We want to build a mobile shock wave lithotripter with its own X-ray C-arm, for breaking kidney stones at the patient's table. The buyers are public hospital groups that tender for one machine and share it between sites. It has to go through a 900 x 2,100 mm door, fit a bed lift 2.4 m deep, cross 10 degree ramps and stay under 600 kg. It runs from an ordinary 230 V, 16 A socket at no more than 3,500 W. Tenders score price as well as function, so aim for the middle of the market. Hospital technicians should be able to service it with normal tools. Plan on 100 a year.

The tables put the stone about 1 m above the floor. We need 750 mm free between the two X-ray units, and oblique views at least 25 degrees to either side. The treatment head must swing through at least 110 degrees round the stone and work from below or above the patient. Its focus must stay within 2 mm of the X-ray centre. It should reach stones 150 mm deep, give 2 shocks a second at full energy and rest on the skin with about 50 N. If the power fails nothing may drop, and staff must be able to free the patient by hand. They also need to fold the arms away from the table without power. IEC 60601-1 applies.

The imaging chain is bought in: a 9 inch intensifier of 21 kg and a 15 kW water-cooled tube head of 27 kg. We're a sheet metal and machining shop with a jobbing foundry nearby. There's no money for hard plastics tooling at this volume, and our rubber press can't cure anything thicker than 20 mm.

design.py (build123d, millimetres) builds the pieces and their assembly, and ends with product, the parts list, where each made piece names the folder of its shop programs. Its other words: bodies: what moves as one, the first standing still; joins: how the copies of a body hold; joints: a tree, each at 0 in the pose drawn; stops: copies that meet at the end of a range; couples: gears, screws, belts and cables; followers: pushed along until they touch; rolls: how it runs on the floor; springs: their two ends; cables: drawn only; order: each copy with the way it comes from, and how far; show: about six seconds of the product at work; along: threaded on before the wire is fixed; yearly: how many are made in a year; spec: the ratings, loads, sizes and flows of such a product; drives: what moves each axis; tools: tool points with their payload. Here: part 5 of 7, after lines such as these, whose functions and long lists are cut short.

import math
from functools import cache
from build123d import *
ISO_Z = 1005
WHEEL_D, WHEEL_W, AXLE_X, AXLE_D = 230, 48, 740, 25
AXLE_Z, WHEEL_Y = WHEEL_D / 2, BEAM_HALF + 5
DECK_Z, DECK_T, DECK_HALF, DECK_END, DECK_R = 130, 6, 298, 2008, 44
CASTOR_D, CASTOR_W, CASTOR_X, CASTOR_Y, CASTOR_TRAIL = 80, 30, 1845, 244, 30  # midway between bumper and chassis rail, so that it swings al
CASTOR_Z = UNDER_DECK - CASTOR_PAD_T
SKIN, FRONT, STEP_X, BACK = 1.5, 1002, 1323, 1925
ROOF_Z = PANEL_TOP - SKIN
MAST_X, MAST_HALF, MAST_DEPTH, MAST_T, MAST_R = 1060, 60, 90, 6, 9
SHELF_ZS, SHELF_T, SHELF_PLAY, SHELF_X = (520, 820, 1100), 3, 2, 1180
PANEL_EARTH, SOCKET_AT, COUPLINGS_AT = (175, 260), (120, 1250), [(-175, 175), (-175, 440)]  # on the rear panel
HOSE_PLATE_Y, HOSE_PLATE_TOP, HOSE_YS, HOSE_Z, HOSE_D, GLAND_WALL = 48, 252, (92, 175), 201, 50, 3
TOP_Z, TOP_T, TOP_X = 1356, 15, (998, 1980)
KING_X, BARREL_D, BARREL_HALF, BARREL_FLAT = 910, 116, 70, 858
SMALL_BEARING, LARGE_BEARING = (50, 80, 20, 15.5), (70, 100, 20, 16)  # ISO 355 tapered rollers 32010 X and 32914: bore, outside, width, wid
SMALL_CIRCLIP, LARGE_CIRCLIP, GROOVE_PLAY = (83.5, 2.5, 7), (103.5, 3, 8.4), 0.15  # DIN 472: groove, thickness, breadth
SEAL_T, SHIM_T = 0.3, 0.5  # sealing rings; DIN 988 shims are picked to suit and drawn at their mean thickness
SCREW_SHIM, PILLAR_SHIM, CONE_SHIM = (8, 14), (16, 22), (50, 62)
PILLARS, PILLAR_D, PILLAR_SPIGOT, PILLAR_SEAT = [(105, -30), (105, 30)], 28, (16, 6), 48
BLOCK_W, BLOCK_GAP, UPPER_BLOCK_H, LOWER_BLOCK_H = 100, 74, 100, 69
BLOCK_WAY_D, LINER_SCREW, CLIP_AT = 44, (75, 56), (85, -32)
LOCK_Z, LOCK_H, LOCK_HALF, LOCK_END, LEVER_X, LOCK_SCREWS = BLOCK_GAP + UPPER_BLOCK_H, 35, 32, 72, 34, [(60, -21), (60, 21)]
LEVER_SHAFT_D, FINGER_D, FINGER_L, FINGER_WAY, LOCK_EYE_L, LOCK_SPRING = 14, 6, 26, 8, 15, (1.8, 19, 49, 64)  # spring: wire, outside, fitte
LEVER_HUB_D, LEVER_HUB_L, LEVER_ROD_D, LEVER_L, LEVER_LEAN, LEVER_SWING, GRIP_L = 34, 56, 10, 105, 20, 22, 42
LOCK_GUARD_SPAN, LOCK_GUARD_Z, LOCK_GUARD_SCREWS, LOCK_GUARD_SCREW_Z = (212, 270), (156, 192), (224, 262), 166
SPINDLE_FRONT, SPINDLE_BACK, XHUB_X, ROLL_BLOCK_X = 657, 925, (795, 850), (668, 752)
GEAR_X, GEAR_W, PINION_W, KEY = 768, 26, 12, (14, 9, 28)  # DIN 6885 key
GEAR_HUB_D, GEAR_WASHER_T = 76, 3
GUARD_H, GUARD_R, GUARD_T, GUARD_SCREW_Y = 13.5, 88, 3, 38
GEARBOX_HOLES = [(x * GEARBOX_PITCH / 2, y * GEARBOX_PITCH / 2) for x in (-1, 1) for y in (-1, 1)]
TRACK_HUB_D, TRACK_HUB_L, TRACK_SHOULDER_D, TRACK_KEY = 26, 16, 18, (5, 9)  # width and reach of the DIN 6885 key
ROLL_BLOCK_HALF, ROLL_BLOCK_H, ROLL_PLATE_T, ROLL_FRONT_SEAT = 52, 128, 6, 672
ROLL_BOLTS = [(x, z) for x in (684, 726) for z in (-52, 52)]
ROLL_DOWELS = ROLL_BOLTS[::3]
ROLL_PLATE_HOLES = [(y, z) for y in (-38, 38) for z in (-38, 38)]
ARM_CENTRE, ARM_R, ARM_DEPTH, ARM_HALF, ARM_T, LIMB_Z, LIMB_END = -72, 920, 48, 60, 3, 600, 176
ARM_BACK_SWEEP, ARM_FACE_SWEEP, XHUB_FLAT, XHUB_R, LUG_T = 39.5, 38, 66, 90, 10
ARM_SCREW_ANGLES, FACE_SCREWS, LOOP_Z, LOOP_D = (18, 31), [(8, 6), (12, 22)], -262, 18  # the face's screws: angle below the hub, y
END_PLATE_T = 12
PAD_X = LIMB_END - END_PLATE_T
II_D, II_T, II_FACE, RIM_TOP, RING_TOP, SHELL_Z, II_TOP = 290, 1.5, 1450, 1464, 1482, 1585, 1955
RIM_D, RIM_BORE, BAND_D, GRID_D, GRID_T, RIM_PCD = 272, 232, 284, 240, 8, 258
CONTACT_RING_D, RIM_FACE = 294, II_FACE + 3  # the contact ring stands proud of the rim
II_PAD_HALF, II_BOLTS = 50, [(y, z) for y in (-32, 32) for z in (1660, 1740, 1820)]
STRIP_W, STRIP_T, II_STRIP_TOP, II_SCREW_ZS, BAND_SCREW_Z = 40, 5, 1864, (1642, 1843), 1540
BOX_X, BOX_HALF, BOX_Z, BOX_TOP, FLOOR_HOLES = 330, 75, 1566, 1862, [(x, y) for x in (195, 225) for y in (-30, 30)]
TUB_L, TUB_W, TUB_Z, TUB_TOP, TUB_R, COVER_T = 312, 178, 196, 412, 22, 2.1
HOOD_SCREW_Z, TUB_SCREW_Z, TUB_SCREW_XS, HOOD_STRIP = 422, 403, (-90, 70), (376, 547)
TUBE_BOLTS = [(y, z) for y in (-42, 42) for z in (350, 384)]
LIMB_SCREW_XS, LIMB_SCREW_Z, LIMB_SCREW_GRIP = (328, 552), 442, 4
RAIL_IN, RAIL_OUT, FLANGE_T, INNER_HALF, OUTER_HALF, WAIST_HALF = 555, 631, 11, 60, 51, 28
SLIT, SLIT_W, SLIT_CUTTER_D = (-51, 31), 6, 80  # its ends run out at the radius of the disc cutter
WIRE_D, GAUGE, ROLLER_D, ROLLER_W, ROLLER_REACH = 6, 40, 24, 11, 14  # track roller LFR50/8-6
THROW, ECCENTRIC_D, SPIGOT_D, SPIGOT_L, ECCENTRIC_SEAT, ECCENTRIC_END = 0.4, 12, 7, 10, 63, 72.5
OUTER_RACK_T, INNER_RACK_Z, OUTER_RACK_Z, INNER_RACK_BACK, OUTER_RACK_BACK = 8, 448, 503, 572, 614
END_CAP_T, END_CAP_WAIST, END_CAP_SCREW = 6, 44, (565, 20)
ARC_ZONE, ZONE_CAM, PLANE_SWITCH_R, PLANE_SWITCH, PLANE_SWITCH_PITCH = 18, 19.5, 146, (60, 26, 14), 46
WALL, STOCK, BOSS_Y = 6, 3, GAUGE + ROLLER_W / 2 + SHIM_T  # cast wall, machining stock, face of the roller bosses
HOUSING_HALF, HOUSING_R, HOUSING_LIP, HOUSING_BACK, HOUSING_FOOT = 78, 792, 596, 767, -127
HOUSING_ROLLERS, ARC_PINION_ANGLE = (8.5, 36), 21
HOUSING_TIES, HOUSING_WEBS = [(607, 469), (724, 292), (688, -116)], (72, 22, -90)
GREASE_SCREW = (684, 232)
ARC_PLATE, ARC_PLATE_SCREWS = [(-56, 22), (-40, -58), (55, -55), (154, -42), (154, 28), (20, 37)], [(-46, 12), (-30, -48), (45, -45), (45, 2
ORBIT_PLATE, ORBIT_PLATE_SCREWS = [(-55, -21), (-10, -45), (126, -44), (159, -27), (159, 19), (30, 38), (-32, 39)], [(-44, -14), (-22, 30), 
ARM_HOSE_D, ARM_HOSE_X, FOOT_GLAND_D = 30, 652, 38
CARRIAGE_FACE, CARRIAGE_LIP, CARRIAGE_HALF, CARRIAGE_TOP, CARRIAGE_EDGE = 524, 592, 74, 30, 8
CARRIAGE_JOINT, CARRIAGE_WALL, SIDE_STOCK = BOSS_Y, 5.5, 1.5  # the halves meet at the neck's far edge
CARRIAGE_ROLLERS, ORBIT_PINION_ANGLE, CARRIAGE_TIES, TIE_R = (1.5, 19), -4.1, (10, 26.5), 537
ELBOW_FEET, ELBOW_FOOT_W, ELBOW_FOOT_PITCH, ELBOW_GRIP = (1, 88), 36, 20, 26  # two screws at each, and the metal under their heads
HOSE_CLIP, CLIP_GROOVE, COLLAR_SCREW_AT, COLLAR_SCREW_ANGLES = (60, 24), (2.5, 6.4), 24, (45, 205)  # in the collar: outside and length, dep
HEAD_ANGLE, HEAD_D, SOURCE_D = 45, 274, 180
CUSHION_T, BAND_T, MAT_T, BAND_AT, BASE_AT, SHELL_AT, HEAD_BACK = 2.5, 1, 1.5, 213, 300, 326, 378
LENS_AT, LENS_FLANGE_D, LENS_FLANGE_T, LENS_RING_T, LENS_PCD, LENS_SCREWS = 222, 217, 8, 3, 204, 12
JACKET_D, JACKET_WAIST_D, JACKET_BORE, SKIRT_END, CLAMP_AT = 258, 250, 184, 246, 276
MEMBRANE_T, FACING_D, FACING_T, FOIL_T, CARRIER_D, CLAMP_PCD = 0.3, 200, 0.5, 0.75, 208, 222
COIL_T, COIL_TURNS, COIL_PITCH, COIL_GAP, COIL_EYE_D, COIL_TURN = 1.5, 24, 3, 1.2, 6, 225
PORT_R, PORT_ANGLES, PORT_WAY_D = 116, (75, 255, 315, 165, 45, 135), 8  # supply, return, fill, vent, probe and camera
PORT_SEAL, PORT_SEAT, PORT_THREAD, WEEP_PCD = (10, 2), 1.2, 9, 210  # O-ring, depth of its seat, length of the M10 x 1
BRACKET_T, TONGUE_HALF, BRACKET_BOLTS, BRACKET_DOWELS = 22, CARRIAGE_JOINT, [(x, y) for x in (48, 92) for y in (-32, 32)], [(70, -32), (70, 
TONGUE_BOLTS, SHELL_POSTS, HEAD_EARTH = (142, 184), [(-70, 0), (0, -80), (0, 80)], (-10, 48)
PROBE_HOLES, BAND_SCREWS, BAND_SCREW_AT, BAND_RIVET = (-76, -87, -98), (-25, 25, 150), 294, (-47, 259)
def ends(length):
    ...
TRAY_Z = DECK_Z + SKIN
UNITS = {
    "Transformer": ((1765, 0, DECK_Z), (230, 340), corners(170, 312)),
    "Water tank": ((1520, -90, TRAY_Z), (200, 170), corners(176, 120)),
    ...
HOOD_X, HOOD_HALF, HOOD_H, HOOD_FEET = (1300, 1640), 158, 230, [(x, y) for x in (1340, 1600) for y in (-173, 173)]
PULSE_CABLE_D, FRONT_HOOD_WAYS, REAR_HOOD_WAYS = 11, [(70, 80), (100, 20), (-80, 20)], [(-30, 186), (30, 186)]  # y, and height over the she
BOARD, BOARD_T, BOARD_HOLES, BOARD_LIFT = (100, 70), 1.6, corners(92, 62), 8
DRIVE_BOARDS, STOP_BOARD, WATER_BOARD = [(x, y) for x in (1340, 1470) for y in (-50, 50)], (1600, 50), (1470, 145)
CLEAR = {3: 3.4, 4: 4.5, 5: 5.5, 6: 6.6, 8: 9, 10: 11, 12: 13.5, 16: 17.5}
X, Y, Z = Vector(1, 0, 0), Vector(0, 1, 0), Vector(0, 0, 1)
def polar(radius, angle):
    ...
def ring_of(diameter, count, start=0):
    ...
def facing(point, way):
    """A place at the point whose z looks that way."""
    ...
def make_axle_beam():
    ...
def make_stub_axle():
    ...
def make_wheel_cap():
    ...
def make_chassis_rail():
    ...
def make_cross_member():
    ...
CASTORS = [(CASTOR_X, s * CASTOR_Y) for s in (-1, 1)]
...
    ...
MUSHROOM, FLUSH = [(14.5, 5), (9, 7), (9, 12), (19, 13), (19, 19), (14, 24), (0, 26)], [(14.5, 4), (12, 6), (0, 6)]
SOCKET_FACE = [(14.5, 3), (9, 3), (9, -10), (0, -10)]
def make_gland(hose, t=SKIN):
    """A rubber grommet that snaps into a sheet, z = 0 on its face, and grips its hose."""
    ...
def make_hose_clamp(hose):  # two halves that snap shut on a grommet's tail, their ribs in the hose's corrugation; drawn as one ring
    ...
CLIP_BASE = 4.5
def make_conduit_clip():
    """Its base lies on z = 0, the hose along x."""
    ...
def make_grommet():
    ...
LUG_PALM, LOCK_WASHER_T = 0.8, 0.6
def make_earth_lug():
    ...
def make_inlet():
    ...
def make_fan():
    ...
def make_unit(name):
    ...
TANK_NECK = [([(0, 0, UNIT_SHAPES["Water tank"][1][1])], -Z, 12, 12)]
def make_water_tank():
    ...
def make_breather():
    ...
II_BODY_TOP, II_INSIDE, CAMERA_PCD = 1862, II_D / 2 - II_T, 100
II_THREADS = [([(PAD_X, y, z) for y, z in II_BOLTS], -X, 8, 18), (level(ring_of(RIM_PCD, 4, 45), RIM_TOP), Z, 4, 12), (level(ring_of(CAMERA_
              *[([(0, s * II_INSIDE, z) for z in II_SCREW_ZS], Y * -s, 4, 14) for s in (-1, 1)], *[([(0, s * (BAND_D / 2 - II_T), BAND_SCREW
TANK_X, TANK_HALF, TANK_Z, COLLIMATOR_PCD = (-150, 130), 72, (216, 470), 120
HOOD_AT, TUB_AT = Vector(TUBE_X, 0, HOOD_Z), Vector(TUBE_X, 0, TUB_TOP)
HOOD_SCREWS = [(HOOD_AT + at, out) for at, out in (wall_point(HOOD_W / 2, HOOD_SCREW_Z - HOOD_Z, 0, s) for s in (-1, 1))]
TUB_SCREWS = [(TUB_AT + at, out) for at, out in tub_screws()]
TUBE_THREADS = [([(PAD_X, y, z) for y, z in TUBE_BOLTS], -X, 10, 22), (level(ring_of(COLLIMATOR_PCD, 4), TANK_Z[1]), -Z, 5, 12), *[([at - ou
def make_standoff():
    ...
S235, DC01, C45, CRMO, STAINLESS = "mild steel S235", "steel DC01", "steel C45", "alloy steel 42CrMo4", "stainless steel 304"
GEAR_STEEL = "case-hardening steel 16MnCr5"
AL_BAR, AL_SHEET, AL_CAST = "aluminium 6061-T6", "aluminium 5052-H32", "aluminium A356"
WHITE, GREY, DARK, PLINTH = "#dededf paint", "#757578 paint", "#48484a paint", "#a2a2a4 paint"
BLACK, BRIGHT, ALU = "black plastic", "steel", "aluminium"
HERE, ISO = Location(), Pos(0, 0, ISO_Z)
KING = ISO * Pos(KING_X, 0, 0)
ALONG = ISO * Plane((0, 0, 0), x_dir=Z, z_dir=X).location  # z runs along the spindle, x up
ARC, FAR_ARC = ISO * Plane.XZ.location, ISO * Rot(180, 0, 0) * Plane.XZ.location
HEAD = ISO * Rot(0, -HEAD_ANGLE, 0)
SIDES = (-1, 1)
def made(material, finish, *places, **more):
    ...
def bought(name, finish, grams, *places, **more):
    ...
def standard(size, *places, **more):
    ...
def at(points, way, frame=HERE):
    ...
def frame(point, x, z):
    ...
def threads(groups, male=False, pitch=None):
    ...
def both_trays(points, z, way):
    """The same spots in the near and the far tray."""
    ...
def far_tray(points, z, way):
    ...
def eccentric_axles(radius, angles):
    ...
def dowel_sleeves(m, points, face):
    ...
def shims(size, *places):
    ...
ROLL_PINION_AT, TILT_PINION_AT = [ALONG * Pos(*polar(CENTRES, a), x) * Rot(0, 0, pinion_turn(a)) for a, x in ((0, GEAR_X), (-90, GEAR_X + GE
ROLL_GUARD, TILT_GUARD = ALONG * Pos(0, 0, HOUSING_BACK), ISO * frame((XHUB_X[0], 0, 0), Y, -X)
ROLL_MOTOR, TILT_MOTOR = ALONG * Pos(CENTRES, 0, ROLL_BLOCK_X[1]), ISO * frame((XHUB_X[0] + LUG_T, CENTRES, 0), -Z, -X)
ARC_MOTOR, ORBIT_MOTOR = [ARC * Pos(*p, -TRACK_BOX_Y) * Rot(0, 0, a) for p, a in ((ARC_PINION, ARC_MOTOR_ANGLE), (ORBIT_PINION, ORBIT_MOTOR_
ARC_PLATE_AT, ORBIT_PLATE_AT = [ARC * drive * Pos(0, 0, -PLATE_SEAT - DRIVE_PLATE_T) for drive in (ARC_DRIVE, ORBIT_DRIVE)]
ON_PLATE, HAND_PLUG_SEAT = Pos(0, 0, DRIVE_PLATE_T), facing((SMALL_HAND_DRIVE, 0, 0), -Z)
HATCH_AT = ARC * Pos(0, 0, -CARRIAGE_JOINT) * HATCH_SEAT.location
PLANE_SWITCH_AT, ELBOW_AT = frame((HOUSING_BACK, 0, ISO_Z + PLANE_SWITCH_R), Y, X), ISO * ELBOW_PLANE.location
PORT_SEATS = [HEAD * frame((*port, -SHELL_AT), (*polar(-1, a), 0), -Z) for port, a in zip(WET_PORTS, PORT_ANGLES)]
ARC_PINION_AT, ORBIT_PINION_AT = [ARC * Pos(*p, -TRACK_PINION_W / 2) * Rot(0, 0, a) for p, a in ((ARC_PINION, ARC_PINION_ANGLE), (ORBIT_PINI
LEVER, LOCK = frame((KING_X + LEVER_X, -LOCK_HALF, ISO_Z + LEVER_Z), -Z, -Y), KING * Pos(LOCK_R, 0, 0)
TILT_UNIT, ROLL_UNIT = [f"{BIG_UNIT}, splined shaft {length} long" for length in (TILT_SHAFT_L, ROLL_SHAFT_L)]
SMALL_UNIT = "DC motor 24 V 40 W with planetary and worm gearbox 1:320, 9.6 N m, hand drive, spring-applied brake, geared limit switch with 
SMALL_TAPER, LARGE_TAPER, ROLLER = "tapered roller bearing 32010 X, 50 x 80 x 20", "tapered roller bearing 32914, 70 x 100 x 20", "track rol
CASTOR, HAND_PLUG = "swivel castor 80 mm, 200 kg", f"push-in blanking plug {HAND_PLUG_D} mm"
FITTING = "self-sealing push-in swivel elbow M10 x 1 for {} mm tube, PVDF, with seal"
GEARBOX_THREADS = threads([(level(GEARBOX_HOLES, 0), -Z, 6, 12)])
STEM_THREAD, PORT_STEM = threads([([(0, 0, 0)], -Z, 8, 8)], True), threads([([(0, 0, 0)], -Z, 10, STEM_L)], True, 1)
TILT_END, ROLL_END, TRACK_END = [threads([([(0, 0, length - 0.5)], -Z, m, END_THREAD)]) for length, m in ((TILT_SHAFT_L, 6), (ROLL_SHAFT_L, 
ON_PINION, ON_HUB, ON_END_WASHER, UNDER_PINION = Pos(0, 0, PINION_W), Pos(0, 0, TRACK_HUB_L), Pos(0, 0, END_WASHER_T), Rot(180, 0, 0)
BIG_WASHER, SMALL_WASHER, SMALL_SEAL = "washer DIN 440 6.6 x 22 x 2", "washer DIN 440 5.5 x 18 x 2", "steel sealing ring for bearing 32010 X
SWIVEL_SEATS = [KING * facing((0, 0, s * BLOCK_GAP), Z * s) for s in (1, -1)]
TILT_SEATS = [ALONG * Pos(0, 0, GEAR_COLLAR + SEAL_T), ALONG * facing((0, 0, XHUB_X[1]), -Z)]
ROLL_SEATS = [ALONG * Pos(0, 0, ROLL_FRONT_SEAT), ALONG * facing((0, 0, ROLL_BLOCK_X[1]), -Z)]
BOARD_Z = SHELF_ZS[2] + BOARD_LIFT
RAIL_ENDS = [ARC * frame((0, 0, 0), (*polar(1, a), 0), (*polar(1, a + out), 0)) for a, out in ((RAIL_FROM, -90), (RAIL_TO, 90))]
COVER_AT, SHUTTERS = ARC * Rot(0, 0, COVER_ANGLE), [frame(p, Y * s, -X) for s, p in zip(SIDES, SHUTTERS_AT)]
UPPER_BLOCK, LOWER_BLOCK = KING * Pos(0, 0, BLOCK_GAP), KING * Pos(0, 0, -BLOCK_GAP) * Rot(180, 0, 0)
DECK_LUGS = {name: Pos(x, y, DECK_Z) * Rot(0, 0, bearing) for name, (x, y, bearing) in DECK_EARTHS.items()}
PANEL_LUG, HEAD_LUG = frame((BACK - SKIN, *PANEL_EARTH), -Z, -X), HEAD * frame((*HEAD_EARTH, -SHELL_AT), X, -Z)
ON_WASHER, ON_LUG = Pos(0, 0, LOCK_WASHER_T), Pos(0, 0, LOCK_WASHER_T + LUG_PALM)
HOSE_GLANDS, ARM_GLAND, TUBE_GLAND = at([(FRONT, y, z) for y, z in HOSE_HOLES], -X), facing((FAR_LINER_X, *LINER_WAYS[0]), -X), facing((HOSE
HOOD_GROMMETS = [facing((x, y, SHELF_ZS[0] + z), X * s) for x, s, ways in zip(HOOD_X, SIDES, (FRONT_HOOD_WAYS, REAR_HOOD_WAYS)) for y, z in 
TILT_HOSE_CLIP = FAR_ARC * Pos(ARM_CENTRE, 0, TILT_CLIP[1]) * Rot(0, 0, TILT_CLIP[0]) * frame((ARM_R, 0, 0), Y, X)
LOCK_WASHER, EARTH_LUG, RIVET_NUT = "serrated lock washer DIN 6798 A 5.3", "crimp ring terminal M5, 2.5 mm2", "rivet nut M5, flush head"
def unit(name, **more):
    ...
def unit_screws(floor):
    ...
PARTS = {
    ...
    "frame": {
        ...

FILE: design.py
        "Tank breather": bought("tank breather M12 with hydrophobic 0.2 um filter, 10 l/min at 5 mbar", "#e8e8e0 plastic", 20, Pos(UNITS["Water tank"][0]) * Pos(TANK_NECK[0][0][0]), threads=threads([([(0, 0, 0)], -Z, 12, 10)], True)),
        "Cooler": unit("Cooler"),
        "Water pump": unit("Water pump"),
        "Vacuum pump": unit("Vacuum pump"),
        "Degasser": unit("Degasser"),
        "Valve block": unit("Valve block"),
        "Relief valve": unit("Relief valve"),
        "Pressure valve": unit("Pressure valve"),
        "Charger": unit("Charger"),
        "Pulse capacitor": unit("Pulse capacitor"),
        "Pulse switch": unit("Pulse switch"),
        "Dump resistor": unit("Dump resistor"),
        "X-ray inverter": unit("X-ray inverter"),
        "Energy store": unit("Energy store"),
        "Store isolator": unit("Store isolator"),
        "Power supply": unit("Power supply"),
        "Computer": unit("Computer"),
        "Contactor": unit("Contactor"),
        "Guard relay": unit("Guard relay"),
        "Transformer screw": standard("ISO4762 M5x8", *unit_screws(DECK_Z)),
        "Tray screw": standard("ISO4762 M5x10", *unit_screws(TRAY_Z)),
        "Pulse unit screw": standard("ISO4762 M5x12", *unit_screws(SHELF_ZS[0])),
        "X-ray unit screw": standard("ISO4762 M5x12", *unit_screws(SHELF_ZS[1])),
        "Control unit screw": standard("ISO4762 M5x12", *unit_screws(SHELF_ZS[2])),
        "Earth lock washer": bought(LOCK_WASHER, "zinc steel", 0.3, *DECK_LUGS.values(), PANEL_LUG),
        "Earth lug": bought(EARTH_LUG, "brass", 1, *[lug * ON_WASHER for lug in (*DECK_LUGS.values(), PANEL_LUG)]),
        "Earth screw": standard("ISO4762 M5x8", *[lug * ON_LUG for lug in DECK_LUGS.values()], finish="zinc steel"),
        "Panel earth screw": standard("ISO7380 M5x10", facing((BACK, *PANEL_EARTH), X), finish="zinc steel"),
        "Panel earth nut": standard("ISO4032 M5", PANEL_LUG * ON_LUG),
        "Pulse hood": made(AL_SHEET, ALU, HERE),
        "Front hood end": made(AL_SHEET, ALU, frame((HOOD_X[0], 0, SHELF_ZS[0]), Y, X)),
        "Rear hood end": made(AL_SHEET, ALU, frame((HOOD_X[1] - SKIN, 0, SHELF_ZS[0]), Y, X)),
        "Hood grommet": bought("snap-in cable grommet 11 mm", "black rubber", 2, *HOOD_GROMMETS, material="rubber EPDM"),
        "Pulse hood screw": standard("ISO4762 M5x12", *at(level(HOOD_FEET, SHELF_ZS[0] + SKIN), Z)),
        "Board standoff": bought("hexagon standoff M3 x 8, male and female", "brass", 2, *[Pos(*p, SHELF_ZS[2]) for p in board_holes()],
                                 threads=threads([([(0, 0, 0)], -Z, 3, 5)], True) + threads([([(0, 0, BOARD_LIFT)], -Z, 3, 6)])),
        "Drive board": made("FR4", "green", *[Pos(*p, BOARD_Z) for p in DRIVE_BOARDS]),
        "Stop board": made("FR4", "green", Pos(*STOP_BOARD, BOARD_Z)),
        "Water board": made("FR4", "green", Pos(*WATER_BOARD, BOARD_Z)),
        "Board screw": standard("ISO4762 M3x6", *at(level(board_holes(), BOARD_Z + BOARD_T), Z)),
        "Upper block": made(AL_BAR, PLINTH, UPPER_BLOCK),
        "Lower block": made(AL_BAR, PLINTH, LOWER_BLOCK),
        "Pillar": made(C45, "zinc steel", *[KING * Pos(*p, -SHIM_T / 2) for p in PILLARS]),
        "Pillar shim": shims(PILLAR_SHIM, *[KING * Pos(*p, BLOCK_GAP - SHIM_T) for p in PILLARS]),
        "Pillar bolt": standard("ISO4762 M10x65", *[block * Pos(*p, PILLAR_SEAT) for block in (UPPER_BLOCK, LOWER_BLOCK) for p in PILLARS]),
        "Swivel cup": bought(SMALL_TAPER, BRIGHT, 130, *SWIVEL_SEATS),
        "Block bolt": standard("ISO4762 M10x25", *at([(MAST_X + MAST_T, y, z) for y, z in MAST_BOLTS], X)),
        "Home switch": bought("inductive switch M8 x 30, 24 V", BRIGHT, 9, KING * facing((*HOME_SWITCH, -BLOCK_GAP - 7), -Z), threads=threads([([(0, 0, 0)], Z, 8, 30)], True)),
        "Loop clip": bought("snap-in conduit clip 18 mm", BLACK, 3, KING * frame((*CLIP_AT, -BLOCK_GAP - LOWER_BLOCK_H), X, -Z), material="PA6"),
        "Loop clip screw": standard("ISO10642 M4x12", KING * facing((*CLIP_AT, -BLOCK_GAP - LOWER_BLOCK_H - CLIP_BASE), -Z)),
        "Lever bracket": made(C45, WHITE, KING * Pos(0, 0, LOCK_Z)),
        "Lever bracket screw": standard("ISO4762 M8x50", *at(level(LOCK_SCREWS, LOCK_Z + LOCK_H), Z, KING)),
        "Lock guard": made(DC01, PLINTH, KING),
        "Lock guard screw": standard("ISO7380 M4x8", *[KING * facing((*polar(BLOCK_W / 2 + SKIN, a), LOCK_GUARD_SCREW_Z), (*polar(1, a), 0)) for a in LOCK_GUARD_SCREWS]),
        "Lock spring": made("spring steel", BRIGHT, LOCK * Pos(0, 0, SPRING_SEAT)),
    },
    "near wheel": {
        "Near wheel": bought("wheel 230 x 48, polyurethane tread, ball bearings 25, 400 kg", "#7c7c7e plastic", 3200, facing((AXLE_X, -WHEEL_Y, AXLE_Z), -Y)),
    },
    "far wheel": {
        "Far wheel": bought("wheel 230 x 48, polyurethane tread, ball bearings 25, 400 kg", "#7c7c7e plastic", 3200, facing((AXLE_X, WHEEL_Y, AXLE_Z), Y)),
    },
    "near fork": {
        "Near castor fork": bought(CASTOR, "zinc steel", 370, Pos(*CASTORS[0], CASTOR_Z)),
    },
    "far fork": {
        "Far castor fork": bought(CASTOR, "zinc steel", 370, Pos(*CASTORS[1], CASTOR_Z)),
    },
    "near castor": {
        "Near castor wheel": bought(CASTOR, "#808084 plastic", 300, facing((CASTOR_X + CASTOR_TRAIL, -CASTOR_Y, CASTOR_D / 2), Y)),
    },
    "far castor": {
        "Far castor wheel": bought(CASTOR, "#808084 plastic", 300, facing((CASTOR_X + CASTOR_TRAIL, CASTOR_Y, CASTOR_D / 2), Y)),
    },
    "lever": {
        "Lever hub": made("stainless steel 303", "stainless steel", LEVER),
        "Lever rod": made(CRMO, "nickel", LEVER * facing(LEVER_ROOT - LEVER_WAY * 6, LEVER_WAY), threads=threads([([(0, 0, ROD_END)], -Z, LEVER_ROD_D, GRIP_SEAT)], True)),
        "Lever grip": made("acetal (POM)", "#e8e8e8 plastic", LEVER * facing(LEVER_ROOT + LEVER_WAY * (ROD_END - GRIP_SEAT - 6), LEVER_WAY), threads=threads([([(0, 0, 0)], Z, LEVER_ROD_D, GRIP_SEAT + 3)])),
        "Lever finger": bought("hardened dowel pin ISO 8734 6 x 26", BRIGHT, 6, LEVER * facing((0, -LEVER_SHAFT_D / 2, -LOCK_HALF), Y)),
        "Lever set screw": standard("ISO4026 M5x12", LEVER * facing(LEVER_ROOT - Y * (ROD_SEAT_D / 2 + 12), -Y), finish="blackened steel"),
    },
    "lock bolt": {
        "Lock bolt": made(CRMO, "blackened steel", LOCK),
    },
    "knuckle": {
        "Knuckle": made(C45, WHITE, KING),
        "Swivel cone": bought(SMALL_TAPER, BRIGHT, 240, *SWIVEL_SEATS),
        "Swivel seal": bought(SMALL_SEAL, "zinc steel", 9, *SWIVEL_SEATS),
        "Stop pin": bought("hardened dowel pin ISO 8734 8 x 24", BRIGHT, 9, KING * Pos(*HOME_SWITCH, -BARREL_HALF - 10)),
        "Spindle": made(CRMO, BRIGHT, ALONG, threads=threads([([(0, 0, SPINDLE_FRONT)], Z, 50, 16)], True, 1.5)),
        "Spindle dowel": standard("ISO2338 10x24", *[ALONG * Pos(x, 0, SPINDLE_BACK - 12) for x in SPINDLE_DOWELS]),
        "Spindle bolt": standard("ISO4762 M16x50", KING * facing((DRAW_SEAT, 0, 0), X)),
        "Tilt spacer": made(C45, BRIGHT, ALONG * Pos(0, 0, XHUB_X[1] + SEAL_T)),  # faced to suit, for 0.03 of preload; drawn at its mean length
        "Tilt cone": bought(LARGE_TAPER, BRIGHT, 320, *TILT_SEATS),
        "Tilt seal": bought("steel sealing ring for bearing 32914", "zinc steel", 12, *TILT_SEATS),
        "Gear key": bought("parallel key DIN 6885 A 14 x 9 x 28", BRIGHT, 25, ALONG * frame((KEY_FLOOR, 0, KEY_X), Z, X)),
        "Fixed gear": made(GEAR_STEEL, "blackened steel", ALONG),
        "Gear washer": bought(f"support washer DIN 988 S {CONE_SHIM[0]} x {CONE_SHIM[1]} x {GEAR_WASHER_T}", BRIGHT, 25, ALONG * Pos(0, 0, GEAR_HUB - GEAR_WASHER_T)),
        "Roll cone": bought(SMALL_TAPER, BRIGHT, 240, *ROLL_SEATS),
        "Roll seal": bought(SMALL_SEAL, "zinc steel", 9, *ROLL_SEATS),
        "Cone spacer": made(C45, BRIGHT, ALONG * Pos(0, 0, ROLL_CIRCLIP_X)),
        "Cone shim": shims(CONE_SHIM, ALONG * Pos(0, 0, ROLL_CIRCLIP_X + CONE_SPACER_L)),
        "Locknut": bought("locknut KM10, M50 x 1.5, self-locking", BRIGHT, 140, ALONG * Pos(0, 0, ROLL_FRONT_SEAT - SEAL_T - 11), threads=threads([([(0, 0, 0)], Z, 50, 11)], False, 1.5)),
    },
    "X-ray arm": {
        "X-ray hub": made("structural steel S355", WHITE, ISO * frame((XHUB_X[0], 0, 0), Y, X)),
        "Hub circlip": bought("circlip DIN 472 100 x 3", "blackened steel", 45, ALONG * Pos(0, 0, TILT_CIRCLIP_X), material="spring steel", flexible=True),
        "Hub spacer": made(C45, BRIGHT, ALONG * Pos(0, 0, TILT_CIRCLIP_X + LARGE_CIRCLIP[1])),
        "Tilt cup": bought(LARGE_TAPER, BRIGHT, 170, *TILT_SEATS),
        "Upper arm side": made(S235, WHITE, *[ARC * Pos(0, 0, z) for z in (ARM_HALF - ARM_T, -ARM_HALF)]),
        "Upper arm back": made(S235, WHITE, ARC),
        "Upper arm face": made(S235, WHITE, ARC),
        "Lower arm side": made(S235, WHITE, *[FAR_ARC * Pos(0, 0, z) for z in (-ARM_HALF, ARM_HALF - ARM_T)]),
        "Lower arm back": made(S235, WHITE, FAR_ARC),
        "Lower arm face": made(S235, WHITE, FAR_ARC),
        "Upright": made(S235, WHITE, HERE),
        "Tube plate": made(S235, WHITE, HERE),
        "Arm screw": standard("ISO7380 M3x5", *[facing((x, s * ARM_HALF, ISO_Z + up * z), Y * s) for s in SIDES for up in SIDES for x, z in ARM_SCREWS]),
        "Arm face screw": standard("ISO7380 M4x6", *[FAR_ARC * Pos(ARM_CENTRE, 0, y) * Rot(0, 0, a) * facing((ARM_R - ARM_DEPTH, 0, 0), -X) for a, y in FACE_SCREWS], finish="blackened steel"),
        "Tilt hose clip": bought("snap-in conduit clip 18 mm", BLACK, 3, TILT_HOSE_CLIP, material="PA6"),
        "Tilt hose clip screw": standard("ISO10642 M4x8", TILT_HOSE_CLIP * Pos(0, 0, CLIP_BASE)),
        "Tilt gearbox": bought(TILT_UNIT, ALU, 1100, TILT_MOTOR, threads=GEARBOX_THREADS),
        "Tilt motor": bought(TILT_UNIT, BLACK, 550, TILT_MOTOR),
        "Tilt brake": bought(TILT_UNIT, BRIGHT, 140, TILT_MOTOR),
        "Tilt encoder": bought(TILT_UNIT, BLACK, 30, TILT_MOTOR),
        "Tilt end switch": bought(TILT_UNIT, BLACK, 60, TILT_MOTOR),
        "Tilt gearbox screw": standard("ISO10642 M6x20", *at(level(GEARBOX_HOLES, LUG_T), Z, TILT_MOTOR)),
        "Tilt guard": made("ASA", "#dededf plastic", TILT_GUARD, folder="gear_guard"),
        "Tilt guard screw": standard("ISO4762 M4x10", *at(level(GUARD_SCREWS, GUARD_T), Z, TILT_GUARD)),
        "Intensifier": bought("X-ray image intensifier 9 inch (230 mm) in its shielded case, with 24 V 15 W supply", "#ecebe0 paint", 21000, HERE, threads=threads(II_THREADS)),
        "Intensifier bolt": standard("ISO4762 M8x25", *at([(LIMB_END, y, z) for y, z in II_BOLTS], X)),
        "X-ray camera": bought("CCD camera with relay optics 24 V 5 W", BLACK, 1400, Pos(0, 0, II_BODY_TOP)),
        "Camera screw": standard("ISO4762 M5x16", *at(level(ring_of(CAMERA_PCD, 3), II_BODY_TOP + 6), Z)),
        "Grid": bought("anti-scatter grid 240 mm, carbon faced", "#1c1c1e plastic", 600, Pos(0, 0, RIM_TOP - GRID_T)),
        "Intensifier rim": made(AL_BAR, DARK, Pos(0, 0, RIM_FACE)),
        "Contact ring": bought(f"safety contact edge 11 x 14, 8.2 kOhm, as a ring of {CONTACT_RING_D}", "#48484a rubber", 150, Pos(0, 0, II_FACE), material="rubber EPDM"),
        "Rim screw": standard("ISO10642 M4x20", *at(level(ring_of(RIM_PCD, 4, 45), RIM_FACE), -Z), finish="blackened steel"),
        "Intensifier band": made(AL_SHEET, WHITE, Pos(0, 0, RIM_TOP)),
        "Intensifier band screw": standard("ISO7380 M4x8", *[facing((0, s * BAND_D / 2, BAND_SCREW_Z), Y * s) for s in SIDES]),
        "Intensifier ring": made(AL_SHEET, WHITE, Pos(0, 0, RIM_TOP)),
        "Intensifier shell": made(AL_SHEET, WHITE, Pos(0, 0, SHELL_Z)),
        "Intensifier lid": made(AL_SHEET, WHITE, Pos(0, 0, II_TOP - II_T)),
        "Intensifier strip": made(AL_SHEET, "#555557 paint", *[frame((0, s * (II_D / 2 + 0.02), RIM_TOP), X * -s, Y * s) for s in SIDES]),
        "Intensifier strip screw": standard("ISO10642 M4x16", *[facing((0, s * (II_D / 2 + 0.02 + STRIP_T), z), Y * s) for s in SIDES for z in II_SCREW_ZS]),
        "Box floor": made(AL_SHEET, WHITE, HERE),
        "Box floor screw": standard("ISO7380 M3x6", *at(level(FLOOR_HOLES, FLOOR_Z), -Z)),
        "Box cover": made(AL_SHEET, WHITE, HERE),
        "Box side": made(AL_SHEET, WHITE, HERE),
        "Box cover screw": standard("ISO7380 M4x10", *at([(PAD_X + END_PLATE_T / 2, y, BOX_TOP) for y in BOX_SCREW_YS], Z)),
        "Tube unit": bought("X-ray tube head 15 kW 120 kV, water cooled, with thermal switch", "#b8b8a8 paint", 27000, HERE, threads=threads(TUBE_THREADS)),
        "Tube bolt": standard("ISO4762 M10x30", *at([(LIMB_END, y, z) for y, z in TUBE_BOLTS], X)),
        "Collimator": bought("iris collimator 24 V 5 W", BLACK, 2600, Pos(0, 0, TANK_Z[1])),
        "Collimator screw": standard("ISO4762 M5x16", *at(level(ring_of(COLLIMATOR_PCD, 4), TANK_Z[1] + 6), Z)),
        "Tube tub": made("ABS", "#dededf plastic", Pos(TUB_AT)),
        "Tub screw": standard("ISO7380 M4x10", *[facing(p + out * 0.04, out) for p, out in TUB_SCREWS]),
        "Tube hood": made("ABS", "#dededf plastic", Pos(HOOD_AT)),
        "Hood strip": made(AL_SHEET, "#555557 paint", *[frame(p, X * -s, out) * Pos(0, HOOD_STRIP[0] - HOOD_SCREW_Z, 0) for s, (p, out) in zip(SIDES, HOOD_SCREWS)]),
        "Hood screw": standard("ISO10642 M4x16", *[facing(p + out * STRIP_T, out) for p, out in HOOD_SCREWS], finish="blackened steel"),
        "Hose box": made(AL_SHEET, WHITE, HERE),
        "Tube hose gland": bought("snap-in hose grommet 50 mm", "#505052 plastic", 20, TUBE_GLAND, material="rubber EPDM"),
        "Tube hose clamp": bought("split retaining clip for corrugated hose 50 mm", BLACK, 12, TUBE_GLAND, material="PA6"),
        "Loop gland": bought("snap-in hose grommet 18 mm for 3 mm sheet", "#c4c4c6 plastic", 4, ISO * Pos(ARM_CENTRE, -30, 0) * Rot(0, LOOP_ANGLE, 0) * facing((ARM_R, 0, 0), X), material="rubber EPDM"),

        "Hose box screw": standard("ISO7380 M4x10", *[facing((PAD_X + END_PLATE_T / 2, s * (ARM_HALF + SKIN), HOSE_BOX_SCREW_Z), Y * s) for s in SIDES], finish=WHITE),
        "Snout": made("ASA", WHITE, frame((HOOD_END + 0.5, 0, 0), Y, X)),
        "Snout screw": standard("ISO4762 M4x12", *[facing((PAD_X + END_PLATE_T / 2, s * (ARM_HALF + 4), SNOUT_SCREW_Z), Y * s) for s in SIDES], finish=WHITE),
        "Limb cover": made("ASA", WHITE, HERE),
        "Limb cover screw": standard("ISO7380 M3x8", *[facing((x, s * (ARM_HALF + LIMB_SCREW_GRIP), LIMB_SCREW_Z), Y * s) for s in SIDES for x in LIMB_SCREW_XS], finish="blackened steel"),
    },
    "tilt pinion": {
        "Tilt shaft": bought(TILT_UNIT, BRIGHT, 250, TILT_PINION_AT * Pos(0, 0, TILT_SHAFT_L) * UNDER_PINION, threads=TILT_END),
        "Tilt pinion": made(GEAR_STEEL, "blackened steel", TILT_PINION_AT, folder="pinion"),
        "Tilt pinion washer": bought(BIG_WASHER, "zinc steel", 5, TILT_PINION_AT * UNDER_PINION),
        "Tilt pinion screw": standard("ISO7380 M6x16", TILT_PINION_AT * UNDER_PINION * ON_END_WASHER),
    },
    "therapy arm": {
        "Roll block": made(AL_BAR, ALU, ALONG * Pos(0, 0, ROLL_BLOCK_X[1])),
        "Roll cup": bought(SMALL_TAPER, BRIGHT, 130, *ROLL_SEATS),
        "Roll circlip": bought("circlip DIN 472 80 x 2.5", "blackened steel", 25, ALONG * Pos(0, 0, ROLL_CIRCLIP_X), material="spring steel", flexible=True),
        "Cup spacer": made(C45, BRIGHT, ALONG * Pos(0, 0, ROLL_CIRCLIP_X + SMALL_CIRCLIP[1])),
        "Roll plate": made(S235, "zinc steel", ALONG * Pos(0, 0, ROLL_BLOCK_X[1])),
        "Roll plate screw": standard("ISO10642 M6x16", *at([(z, y, ROLL_BLOCK_X[1] + ROLL_PLATE_T) for y, z in ROLL_PLATE_HOLES], Z, ALONG)),
        "Roll gearbox": bought(ROLL_UNIT, ALU, 1100, ROLL_MOTOR, threads=GEARBOX_THREADS),
        "Roll motor": bought(ROLL_UNIT, BLACK, 550, ROLL_MOTOR),
        "Roll brake": bought(ROLL_UNIT, BRIGHT, 140, ROLL_MOTOR),
        "Roll encoder": bought(ROLL_UNIT, BLACK, 30, ROLL_MOTOR),
        "Roll end switch": bought(ROLL_UNIT, BLACK, 60, ROLL_MOTOR),
        "Roll gearbox screw": standard("ISO10642 M6x16", *at(level(GEARBOX_HOLES, ROLL_PLATE_T), Z, ROLL_MOTOR)),
        "Near housing": made(AL_CAST, WHITE, ARC),
        "Far housing": made(AL_CAST, WHITE, FAR_ARC),
        "Roll dowel": dowel_sleeves(8, ROLL_DOWELS, ROLL_BLOCK_HALF),
        "Housing dowel": dowel_sleeves(6, HOUSING_DOWELS, 0),
        "Housing gland": bought("ribbed clamping grommet for corrugated hose 30 mm", "black rubber", 12, Pos(ARM_HOSE_X, 0, ISO_Z + HOUSING_FOOT), material="rubber EPDM"),
        "Housing bolt": standard("ISO4762 M8x130", *far_tray(ROLL_BOLTS, ROLL_BOLT_SEAT, 1)),
        "Housing tie": standard("ISO4762 M6x45", *far_tray(HOUSING_TIES, TIE_SEAT, 1)),
        "Grease screw": standard("ISO7380 M5x6", facing((GREASE_SCREW[0], -HOUSING_HALF, ISO_Z + GREASE_SCREW[1]), -Y), finish=WHITE),
        "Roll guard": made("ASA", "#dededf plastic", ROLL_GUARD, folder="gear_guard"),
        "Roll guard screw": standard("ISO4762 M4x8", *at(level(GUARD_SCREWS, GUARD_T), Z, ROLL_GUARD)),
        "Housing roller shim": shims(SCREW_SHIM, *both_trays(HOUSING_AXLES, BOSS_Y, -1)),
        "Housing roller": bought(ROLLER, BRIGHT, 25, *both_trays(HOUSING_AXLES, ROLLER_Y, -1)),
        "Housing roller screw": standard("ISO7380 M8x25", *both_trays(HOUSING_AXLES[2:], ROLLER_Y - ROLLER_W, -1)),
        "Housing eccentric": eccentric_axles(HOUSING_PAIR[0], HOUSING_ROLLERS),
        "Housing eccentric washer": standard("ISO7089 M6", *far_tray(HOUSING_SETTERS, ECCENTRIC_SEAT, 1)),
        "Housing eccentric nut": standard("ISO4032 M6", *far_tray(HOUSING_SETTERS, ECCENTRIC_SEAT + 1.6, 1)),
        "Arc gearbox": bought(SMALL_UNIT, ALU, 380, ARC_MOTOR),
        "Arc motor": bought(SMALL_UNIT, BLACK, 240, ARC_MOTOR),
        "Arc brake": bought(SMALL_UNIT, BRIGHT, 70, ARC_MOTOR),
        "Arc encoder": bought(SMALL_UNIT, BLACK, 20, ARC_MOTOR),
        "Arc end switch": bought(SMALL_UNIT, BLACK, 30, ARC_MOTOR),
        "Arc gearbox screw": standard("ISO4762 M4x35", *at(level(TRACK_BOX_HOLES, -8), Z, ARC_MOTOR)),
        "Arc plate": made(S235, WHITE, ARC_PLATE_AT),
        "Arc stand": made(AL_BAR, ALU, ARC_PLATE_AT * ON_PLATE, folder="drive_stand"),
        "Arc stand screw": standard("ISO10642 M5x16", *at(level(STAND_SCREWS, 0), -Z, ARC_PLATE_AT)),
        "Arc plate screw": standard("ISO10642 M5x12", *at(level(ARC_PLATE_SCREWS, 0), -Z, ARC_PLATE_AT)),
        "Arc hand plug": bought(HAND_PLUG, "#dededf plastic", 1, ARC_PLATE_AT * HAND_PLUG_SEAT, material="TPE"),
        "Roll hand plug": bought(HAND_PLUG, "#dededf plastic", 1, *far_tray([ROLL_HAND_WAY], HOUSING_HALF, 1), material="TPE"),
        "Plane switch": bought("dual inductive switch 24 V, faces 24 mm apart, range 10 mm, normally closed", "#dededf plastic", 30, PLANE_SWITCH_AT),
        "Plane switch screw": standard("ISO4762 M4x16", *at(level(ends(PLANE_SWITCH_PITCH), PLANE_SWITCH[2] - 4), Z, PLANE_SWITCH_AT)),
    },
    "roll pinion": {
        "Roll shaft": bought(ROLL_UNIT, BRIGHT, 270, ROLL_PINION_AT * Pos(0, 0, PINION_W - ROLL_SHAFT_L), threads=ROLL_END),
        "Roll pinion": made(GEAR_STEEL, "blackened steel", ROLL_PINION_AT, folder="pinion"),
        "Roll pinion washer": bought(BIG_WASHER, "zinc steel", 5, ROLL_PINION_AT * ON_PINION),
        "Roll pinion screw": standard("ISO7380 M6x16", ROLL_PINION_AT * ON_PINION * ON_END_WASHER),
    },
    "arc pinion": {
        "Arc shaft": bought(SMALL_UNIT, BRIGHT, 110, ARC_PINION_AT * Pos(0, 0, TRACK_HUB_L - TRACK_SHAFT_L), threads=TRACK_END),
        "Arc pinion": made(GEAR_STEEL, "blackened steel", ARC_PINION_AT, folder="track_pinion"),
        "Arc pinion washer": bought(SMALL_WASHER, "zinc steel", 4, ARC_PINION_AT * ON_HUB),
        "Arc pinion screw": standard("ISO7380 M5x12", ARC_PINION_AT * ON_HUB * ON_END_WASHER),
    },
    "rail": {
        "Rail": made("aluminium 6063-T6", WHITE, ARC),
        "Inner channel wire": made("stainless spring steel 301", "stainless steel", *[ARC * Pos(0, 0, s * GAUGE) for s in SIDES]),
        "Outer channel wire": made("stainless spring steel 301", "stainless steel", *[ARC * Pos(0, 0, s * GAUGE) for s in SIDES]),
        "Back wire": made("stainless spring steel 301", "stainless steel", *[ARC * Pos(0, 0, s * GAUGE) for s in SIDES]),
        "Inner rack": made("aluminium 7075-T6", "black anodised aluminium", ARC * Pos(0, 0, -SLIT_W / 2)),
        "Outer rack": made("aluminium 7075-T6", "black anodised aluminium", ARC * Pos(0, 0, -OUTER_RACK_T / 2)),
        "Dark strip": made("rubber EPDM", "#28262c rubber", *[ARC * Pos(0, 0, z) for z in (WAIST_HALF, -WAIST_HALF - 1)]),
        "Dark strip screw": standard("ISO7380 M3x6", *both_trays(STRIP_SCREWS, WAIST_HALF + 1, 1)),
        "End cap": made(AL_SHEET, WHITE, *RAIL_ENDS),
        "End cap screw": standard("ISO10642 M5x16", *[end * Pos(END_CAP_SCREW[0], s * END_CAP_SCREW[1], END_CAP_T) for end in RAIL_ENDS for s in SIDES]),
    },
    "orbit pinion": {
        "Orbit shaft": bought(SMALL_UNIT, BRIGHT, 110, ORBIT_PINION_AT * Pos(0, 0, TRACK_HUB_L - TRACK_SHAFT_L), threads=TRACK_END),
        "Orbit pinion": made(GEAR_STEEL, "blackened steel", ORBIT_PINION_AT, folder="track_pinion"),
        "Orbit pinion washer": bought(SMALL_WASHER, "zinc steel", 4, ORBIT_PINION_AT * ON_HUB),
        "Orbit pinion screw": standard("ISO7380 M5x12", ORBIT_PINION_AT * ON_HUB * ON_END_WASHER),
    },
    "carriage": {
        "Near carriage": made(AL_CAST, WHITE, ARC * Pos(0, 0, -CARRIAGE_JOINT)),
        "Far carriage": made(AL_CAST, WHITE, FAR_ARC * Pos(0, 0, CARRIAGE_JOINT)),
        "Tongue dowel": dowel_sleeves(8, TONGUE_POINTS, TONGUE_HALF),
        "Carriage dowel": dowel_sleeves(6, CARRIAGE_TIE_POINTS, CARRIAGE_JOINT),
        "Carriage tie": standard("ISO4762 M6x40", *far_tray(CARRIAGE_TIE_POINTS, CARRIAGE_JOINT + CARRIAGE_TIE_SEAT, 1)),
        "Carriage roller shim": shims(SCREW_SHIM, *both_trays(CARRIAGE_AXLES, BOSS_Y, -1)),
        "Carriage roller": bought(ROLLER, BRIGHT, 25, *both_trays(CARRIAGE_AXLES[2:], ROLLER_Y, -1)),
        "Face roller": bought("ball-bearing roller with PEEK tyre, 8 x 22 x 11, 600 N", "#e8e8e0 plastic", 11, *both_trays(CARRIAGE_AXLES[:2], ROLLER_Y, -1)),
        "Carriage roller screw": standard("ISO7380 M8x25", *both_trays(CARRIAGE_AXLES[2:], ROLLER_Y - ROLLER_W, -1)),
        "Carriage eccentric": eccentric_axles(CARRIAGE_PAIR[0], CARRIAGE_ROLLERS),
        "Carriage eccentric washer": standard("ISO7089 M6", *far_tray(CARRIAGE_SETTERS, ECCENTRIC_SEAT, 1)),
        "Carriage eccentric nut": standard("ISO4032 M6", *far_tray(CARRIAGE_SETTERS, ECCENTRIC_SEAT + 1.6, 1)),
        "Orbit gearbox": bought(SMALL_UNIT, ALU, 380, ORBIT_MOTOR),
        "Orbit motor": bought(SMALL_UNIT, BLACK, 240, ORBIT_MOTOR),
        "Orbit brake": bought(SMALL_UNIT, BRIGHT, 70, ORBIT_MOTOR),
        "Orbit encoder": bought(SMALL_UNIT, BLACK, 20, ORBIT_MOTOR),
        "Orbit end switch": bought(SMALL_UNIT, BLACK, 30, ORBIT_MOTOR),
        "Orbit gearbox screw": standard("ISO4762 M4x35", *at(level(TRACK_BOX_HOLES, -8), Z, ORBIT_MOTOR)),
        "Orbit plate": made(S235, WHITE, ORBIT_PLATE_AT),
        "Orbit stand": made(AL_BAR, ALU, ORBIT_PLATE_AT * ON_PLATE, folder="drive_stand"),
        "Orbit stand screw": standard("ISO10642 M5x16", *at(level(STAND_SCREWS, 0), -Z, ORBIT_PLATE_AT)),
        "Orbit plate screw": standard("ISO10642 M5x12", *at(level(ORBIT_PLATE_SCREWS, 0), -Z, ORBIT_PLATE_AT)),
        "Orbit hand plug": bought(HAND_PLUG, "#dededf plastic", 1, ORBIT_PLATE_AT * HAND_PLUG_SEAT, material="TPE"),
        "Side cover": made("ASA", WHITE, COVER_AT, COVER_AT * Rot(180, 0, 0)),
        "Carriage hatch": made("ASA", WHITE, HATCH_AT),
        "Carriage hatch screw": standard("ISO7380 M4x8", HATCH_AT * Pos(0, 0, HATCH_T)),
        "Side cover screw": standard("ISO7380 M4x10", *both_trays([COVER_SCREW], COVER_HALF, 1)),
        "Hose elbow": made("ASA", WHITE, ELBOW_AT),
        "Elbow insert": standard("INSERT M5x10", *at([(x, -CARRIAGE_HALF, ISO_Z + z) for x, z in ELBOW_SCREWS], Y)),
        "Elbow screw": standard("ISO4762 M5x35", *at([(x, ELBOW_GRIP - CARRIAGE_HALF, ISO_Z + z) for x, z in ELBOW_SCREWS], Y)),
        "Collar clip": bought("split retaining clip with groove for corrugated hose 50 mm", BLACK, 20, ELBOW_AT * Pos(0, 0, COLLAR_SCREW_AT), material="PA6"),
        "Collar insert": bought("heat-set insert M6 x 12", "brass", 2, *[ELBOW_AT * screw for screw in COLLAR_SCREWS], threads=threads([([(0, 0, -1)], -Z, 6, INSERT_L - 1)])),
        "Collar screw": bought("set screw ISO 4028 M6 x 14 with dog point and locking patch", "blackened steel", 2, *[ELBOW_AT * screw for screw in COLLAR_SCREWS], threads=threads([([(0, 0, -2.5)], -Z, 6, 11)], True)),
        "Head bracket": made(AL_BAR, ALU, HEAD * Pos(0, 0, -BRACKET_AT)),
        "Bracket shim": shims(SCREW_SHIM, *at(level(BRACKET_BOLTS, -SHELL_AT), -Z, HEAD)),
        "Tongue bolt": standard("ISO4762 M8x120", *far_tray(TONGUE_POINTS, CARRIAGE_JOINT + TONGUE_SEAT, 1)),
        "Head base": made(AL_BAR, ALU, HEAD),
        "Head lock washer": bought(LOCK_WASHER, "zinc steel", 0.3, HEAD_LUG),
        "Head earth lug": bought(EARTH_LUG, "brass", 1, HEAD_LUG * ON_WASHER),
        "Head earth screw": standard("ISO4762 M5x10", HEAD_LUG * ON_LUG, finish="zinc steel"),
        "Bracket dowel": standard("ISO2338 6x24", *[HEAD * Pos(*p, -SHELL_AT - 12) for p in BRACKET_DOWELS]),
        "Bracket bolt": standard("ISO4762 M8x35", *at(level(BRACKET_BOLTS, -BRACKET_AT - BRACKET_T), -Z, HEAD)),
        "Coil carrier": made("phenolic laminate", "#a07840 plastic", HEAD * Rot(0, 0, COIL_TURN)),
        "Coil": made("copper", "copper", HEAD * Pos(0, 0, -COIL_AT - COIL_T) * Rot(0, 0, COIL_TURN)),
        "Pulse connector": bought("coaxial flange socket with angled plug, 30 kV, 15 kA pulse", "stainless steel", 220, HEAD * frame((*CONNECTOR, -SHELL_AT), (*polar(1, COIL_TURN - 90), 0), -Z)),
        "Connector screw": standard("ISO4762 M5x16", *at(level(CONNECTOR_SCREWS, -SHELL_AT - 6), -Z, HEAD)),
        "Insulating foil": bought("polyimide laminate disc 208 x 0.75, three films", "#d09020 plastic", 36, HEAD * Pos(0, 0, -COIL_AT)),
        "Membrane": made(AL_SHEET, ALU, HEAD * Pos(0, 0, -CLAMP_AT)),
        "Membrane facing": made("rubber EPDM", "black rubber", HEAD * Pos(0, 0, -MEMBRANE_AT)),
        "Membrane seal": standard("ORING 188x3", HEAD * Pos(0, 0, SEAL_SEAT / 2 - FACING_AT)),
        "Water jacket": made(AL_BAR, "dark grey anodised aluminium", HEAD),
        "Membrane screw": standard("ISO4762 M6x50", *at(level(ring_of(CLAMP_PCD, 12), -CLAMP_SEAT), -Z, HEAD)),
        "Port seal": standard("ORING 10x2", *[HEAD * Pos(*p, (PORT_SEAT - MEMBRANE_AT - CLAMP_AT) / 2) for p in WET_PORTS]),
        "Water fitting": bought(FITTING.format(10), "#e8e8e0 plastic", 16, *PORT_SEATS[:3], threads=PORT_STEM),
        "Vent fitting": bought(FITTING.format(6), "#e8e8e0 plastic", 12, PORT_SEATS[3], threads=PORT_STEM),
        "Water probe": bought("temperature probe Pt100, M10 x 1 stem with seal and plug, stainless", "stainless steel", 45, PORT_SEATS[4], threads=PORT_STEM),
        "Lens seal": standard("ORING 188x3", HEAD * Pos(0, 0, -LENS_AT - SEAL_SEAT / 2)),
        "Lens": made("acrylic", "clear", HEAD),
        "Lens ring": made("stainless steel 316", "stainless steel", HEAD),
        "Lens screw": standard("ISO7380 M4x20", *at(level(ring_of(LENS_PCD, LENS_SCREWS), LENS_RING_T - RING_AT), Z, HEAD), finish="stainless steel"),
        "Coupling camera": bought("sealed camera with LED, 5 V 1 W, M8 stem with seal", BLACK, 15, HEAD * Pos(*CAMERA, -LENS_AT) * Rot(0, 0, PORT_ANGLES[5]), threads=STEM_THREAD),
        "Cushion": made("silicone", "#cf948a plastic", HEAD),
        "Cushion clamp": bought("stepless hose clamp 262 x 12, low profile, stainless", "stainless steel", 60, HEAD * Pos(0, 0, 4 - SKIRT_END), flexible=True),
        "Head band": made(AL_SHEET, ALU, HEAD * Pos(0, 0, -BASE_AT)),
        "Contact mat": bought("rubber-faced safety contact mat 850 x 87 x 1.5, 8.2 kOhm, self-adhesive", "#58585a rubber", 130, HEAD * Pos(0, 0, -BASE_AT), material="rubber EPDM"),
        "Mat rivet": bought("snap rivet 3 mm", "#a2a2a4 plastic", 0.1, HEAD * facing((*polar(HEAD_D / 2, BAND_RIVET[0]), -BAND_RIVET[1]), (*polar(1, BAND_RIVET[0]), 0)), material="PA6"),
        "Head band screw": standard("ISO7380 M4x8", *[HEAD * facing((*polar(HEAD_BAND_D / 2, a), -BAND_SCREW_AT), (*polar(1, a), 0)) for a in BAND_SCREWS]),
        "Shell post": made(AL_BAR, ALU, *[HEAD * Pos(*p, COVER_T - HEAD_BACK) for p in SHELL_POSTS]),
        "Head shell": made("ABS", "#dededf plastic", HEAD),
        "Shell screw": standard("ISO4762 M5x60", *at(level(SHELL_POSTS, -HEAD_BACK), -Z, HEAD)),
    },
}
PLACES = {name: places for group in PARTS.values() for name, (_, places) in group.items()}
PIECES = {name: entry if "bought" in entry else {"folder": name.lower().replace(" ", "_").replace("-", ""), **entry} for group in PARTS.values() for name, (entry, _) in group.items()}


def placed(name, shape=None):
    """The copies of a piece; a screw is modelled from its size."""
    shape = shape or make_screw(PIECES[name]["bought"])
    return [place * shape for place in PLACES[name]]


if __name__ == "__main__":
    assembly = Compound(children=[
        *placed("Deck", make_deck()),  # Deck
        *placed("Chassis rail", make_chassis_rail()),  # Chassis rail
        *placed("Cross member", make_cross_member()),  # Cross member
        *placed("Castor pad", make_castor_pad()),  # Castor pad
        *placed("Axle beam", make_axle_beam()),  # Axle beam
        *placed("Stub axle", make_stub_axle()),  # Stub axle
        *placed("Bumper", make_bumper()),  # Bumper
        *placed("Bumper stay", make_bumper_stay()),  # Bumper stay
        *placed("Front bumper", make_front_bumper()),  # Front bumper
        *placed("Foot boss", make_foot_boss()),  # Foot boss
        *placed("Mast", make_mast()),  # Mast
        *placed("Front post", make_post()),  # Front post
        *placed("Middle post", make_middle_post()),  # Middle post
        *placed("Rear post", make_rear_post()),  # Rear post
        *placed("Runner", make_runner()),  # Runner
        *placed("Runner nut", make_rivet_nut()),  # Runner nut
        *placed("Recess floor", make_recess_plate(FRONT_POST_BACK)),  # Recess floor
        *placed("Recess roof", make_recess_plate(RECESS_ROOF_X)),  # Recess roof
        *placed("Post nut", make_rivet_nut()),  # Post nut
        *placed("Middle post nut", make_rivet_nut()),  # Middle post nut
        *placed("Window rail nut", make_rivet_nut()),  # Window rail nut
        *placed("Roof nut", make_rivet_nut()),  # Roof nut
        *placed("Pulse shelf nut", make_rivet_nut()),  # Pulse shelf nut
        *placed("X-ray shelf nut", make_rivet_nut()),  # X-ray shelf nut
        *placed("Control shelf nut", make_rivet_nut()),  # Control shelf nut
        *placed("Window rail", make_window_rail()),  # Window rail
        *placed("Pulse shelf", make_shelf(0)),  # Pulse shelf
        *placed("X-ray shelf", make_shelf(1)),  # X-ray shelf
        *placed("Control shelf", make_shelf(2)),  # Control shelf
        *placed("Shelf lock washer", make_round(5.3, 10, 0, LOCK_WASHER_T, 0.1)),  # Shelf lock washer
        *placed("Shelf screw"),  # Shelf screw
        *placed("Roof", make_roof()),  # Roof
        *placed("Front plinth", make_front_plinth()),  # Front plinth
        *placed("Step plinth", make_step_plinth()),  # Step plinth
        *placed("Side plinth", make_side_plinth()),  # Side plinth
        *placed("Front cover", make_front_cover()),  # Front cover
        *placed("Cover cheek", make_cover_cheek()),  # Cover cheek
        *placed("Cover post", make_cover_post()),  # Cover post
        *placed("Cover post screw"),  # Cover post screw
        *placed("Wheel cap", make_wheel_cap()),  # Wheel cap
        *placed("Wheel cap screw"),  # Wheel cap screw
        *placed("Castor plate", make_castor_plate()),  # Castor plate
        *placed("Castor screw"),  # Castor screw
        *placed("Floor lock", make_floor_lock()),  # Floor lock
        *placed("Floor lock screw"),  # Floor lock screw
        *placed("Floor foot", make_foot()),  # Floor foot
        *placed("Foot nut", make_nut(12, 18, 10.8)),  # Foot nut
        *placed("Light strip", make_block(700, 12, 4)),  # Light strip
        *placed("Grommet", make_grommet()),  # Grommet
        *placed("Pole foot", make_pole_foot()),  # Pole foot
        *placed("Pole plate", make_pole_plate()),  # Pole plate
        *placed("Pole", make_pole()),  # Pole
        *placed("Pole foot screw"),  # Pole foot screw
        *placed("Pole sleeve", make_sleeve()),  # Pole sleeve

        *placed("Sleeve screw", make_tapping_screw()),  # Sleeve screw
        *placed("Pole plug", make_pole_plug()),  # Pole plug
        *placed("Stay block", make_stay_block()),  # Stay block
        *placed("Pole stay", make_stay()),  # Pole stay
        *placed("Stay block screw"),  # Stay block screw
        *placed("Stay screw"),  # Stay screw
        *placed("Near side panel", make_side_panel(-1)),  # Near side panel
        *placed("Far side panel", make_side_panel(1)),  # Far side panel
        *placed("Near vent panel", make_vent_panel(-1)),  # Near vent panel
        *placed("Far vent panel", make_vent_panel(1)),  # Far vent panel
        *placed("Button strip", make_button_strip()),  # Button strip
        *placed("Far strip", make_far_strip()),  # Far strip
        *placed("Front panel", make_front_panel()),  # Front panel
        *placed("Hose plate", make_hose_plate()),  # Hose plate
        *placed("Window frame", make_window_frame()),  # Window frame
        *placed("Apron", make_apron()),  # Apron
        *placed("Rear panel", make_rear_panel()),  # Rear panel
        *placed("Near liner", make_near_liner()),  # Near liner
        *placed("Far liner", make_far_liner()),  # Far liner
        *placed("Shutter", make_shutter()),  # Shutter
        *placed("Hem strip", make_hem_strip()),  # Hem strip
        *placed("Hem screw"),  # Hem screw
        *placed("Hem nut", make_nut(4, 7, 3.2)),  # Hem nut
        *placed("Panel stud", make_round(0, 4, 0, 12)),  # Panel stud
        *placed("Panel nut", make_nut(4, 7, 3.2)),  # Panel nut
        *placed("Roof screw"),  # Roof screw
        *placed("Panel peg"),  # Panel peg
        *placed("Vent panel screw"),  # Vent panel screw
        *placed("Side screw"),  # Side screw
        *placed("Hose strap nut", make_rivet_nut()),  # Hose strap nut
        *placed("Hose strap", make_hose_strap()),  # Hose strap
        *placed("Hose strap screw"),  # Hose strap screw
        *placed("Front screw"),  # Front screw
        *placed("Apron screw"),  # Apron screw
        *placed("Rear screw"),  # Rear screw
        *placed("Near liner screw"),  # Near liner screw
        *placed("Far liner screw"),  # Far liner screw
        *placed("Top plate", make_top_plate()),  # Top plate
        *placed("Top spacer", make_spacer(CLEAR[5], 20, TOP_Z - ROOF_Z)),  # Top spacer
        *placed("Top screw"),  # Top screw
        *placed("Top bracket", make_top_bracket()),  # Top bracket
        *placed("Top bracket screw"),  # Top bracket screw
        *placed("Hose gland", make_gland(HOSE_D)),  # Hose gland
        *placed("Hose clamp", make_hose_clamp(HOSE_D)),  # Hose clamp
        *placed("Arm hose gland", make_gland(ARM_HOSE_D)),  # Arm hose gland
        *placed("Arm hose clamp", make_hose_clamp(ARM_HOSE_D)),  # Arm hose clamp
        *placed("Tilt hose gland", make_gland(LOOP_D)),  # Tilt hose gland
        *placed("Stop button", make_button(MUSHROOM)),  # Stop button
        *placed("Reset button", make_button(FLUSH)),  # Reset button
        *placed("Button nut", make_nut(22, 27, 5)),  # Button nut
        *placed("Control socket", make_button(SOCKET_FACE)),  # Control socket
        *placed("Water coupling", make_button(SOCKET_FACE)),  # Water coupling
        *placed("Socket nut", make_nut(22, 27, 5)),  # Socket nut
        *placed("Mains inlet", make_inlet()),  # Mains inlet
        *placed("Inlet screw"),  # Inlet screw
        *placed("Inlet nut", make_nut(4, 7, 3.2)),  # Inlet nut
        *placed("Fan", make_fan()),  # Fan
        *placed("Fan screw"),  # Fan screw
        *placed("Drip tray", make_drip_tray()),  # Drip tray
        *placed("Transformer", make_unit("Transformer")),  # Transformer
        *placed("Water tank", make_water_tank()),  # Water tank
        *placed("Tank breather", make_breather()),  # Tank breather
        *placed("Cooler", make_unit("Cooler")),  # Cooler
        *placed("Water pump", make_unit("Water pump")),  # Water pump
        *placed("Vacuum pump", make_unit("Vacuum pump")),  # Vacuum pump
        *placed("Degasser", make_unit("Degasser")),  # Degasser
        *placed("Valve block", make_unit("Valve block")),  # Valve block
        *placed("Relief valve", make_unit("Relief valve")),  # Relief valve
        *placed("Pressure valve", make_unit("Pressure valve")),  # Pressure valve
        *placed("Charger", make_unit("Charger")),  # Charger
        *placed("Pulse capacitor", make_unit("Pulse capacitor")),  # Pulse capacitor
        *placed("Pulse switch", make_unit("Pulse switch")),  # Pulse switch
        *placed("Dump resistor", make_unit("Dump resistor")),  # Dump resistor
        *placed("X-ray inverter", make_unit("X-ray inverter")),  # X-ray inverter
        *placed("Energy store", make_unit("Energy store")),  # Energy store
        *placed("Store isolator", make_unit("Store isolator")),  # Store isolator
        *placed("Power supply", make_unit("Power supply")),  # Power supply
        *placed("Computer", make_unit("Computer")),  # Computer
        *placed("Contactor", make_unit("Contactor")),  # Contactor
        *placed("Guard relay", make_unit("Guard relay")),  # Guard relay
        *placed("Transformer screw"),  # Transformer screw
        *placed("Tray screw"),  # Tray screw
        *placed("Pulse unit screw"),  # Pulse unit screw
        *placed("X-ray unit screw"),  # X-ray unit screw
        *placed("Control unit screw"),  # Control unit screw
        *placed("Earth lock washer", make_round(5.3, 10, 0, LOCK_WASHER_T, 0.1)),  # Earth lock washer
        *placed("Earth lug", make_earth_lug()),  # Earth lug
        *placed("Earth screw"),  # Earth screw
        *placed("Panel earth screw"),  # Panel earth screw
        *placed("Panel earth nut", make_nut(5, 8, 4.7)),  # Panel earth nut
        *placed("Pulse hood", make_pulse_hood()),  # Pulse hood
        *placed("Front hood end", make_hood_end(FRONT_HOOD_WAYS)),  # Front hood end
        *placed("Rear hood end", make_hood_end(REAR_HOOD_WAYS)),  # Rear hood end
        *placed("Hood grommet", make_gland(PULSE_CABLE_D)),  # Hood grommet
        *placed("Pulse hood screw"),  # Pulse hood screw
        *placed("Board standoff", make_standoff()),  # Board standoff
        *placed("Drive board", make_board()),  # Drive board
        *placed("Stop board", make_board()),  # Stop board
        *placed("Water board", make_board()),  # Water board
        *placed("Board screw"),  # Board screw
        *placed("Upper block", make_upper_block()),  # Upper block
        *placed("Lower block", make_lower_block()),  # Lower block
        *placed("Pillar", make_pillar()),  # Pillar
        *placed("Pillar shim", make_shim(PILLAR_SHIM)),  # Pillar shim
        *placed("Pillar bolt"),  # Pillar bolt
        *placed("Swivel cup", make_bearing_ring(SMALL_BEARING, True)),  # Swivel cup
        *placed("Block bolt"),  # Block bolt
        *placed("Home switch", make_round(0, 8, 0, 30)),  # Home switch
        *placed("Loop clip", make_conduit_clip()),  # Loop clip
        *placed("Loop clip screw"),  # Loop clip screw
        *placed("Lever bracket", make_lever_bracket()),  # Lever bracket
        *placed("Lever bracket screw"),  # Lever bracket screw
        *placed("Lock guard", make_lock_guard()),  # Lock guard
        *placed("Lock guard screw"),  # Lock guard screw
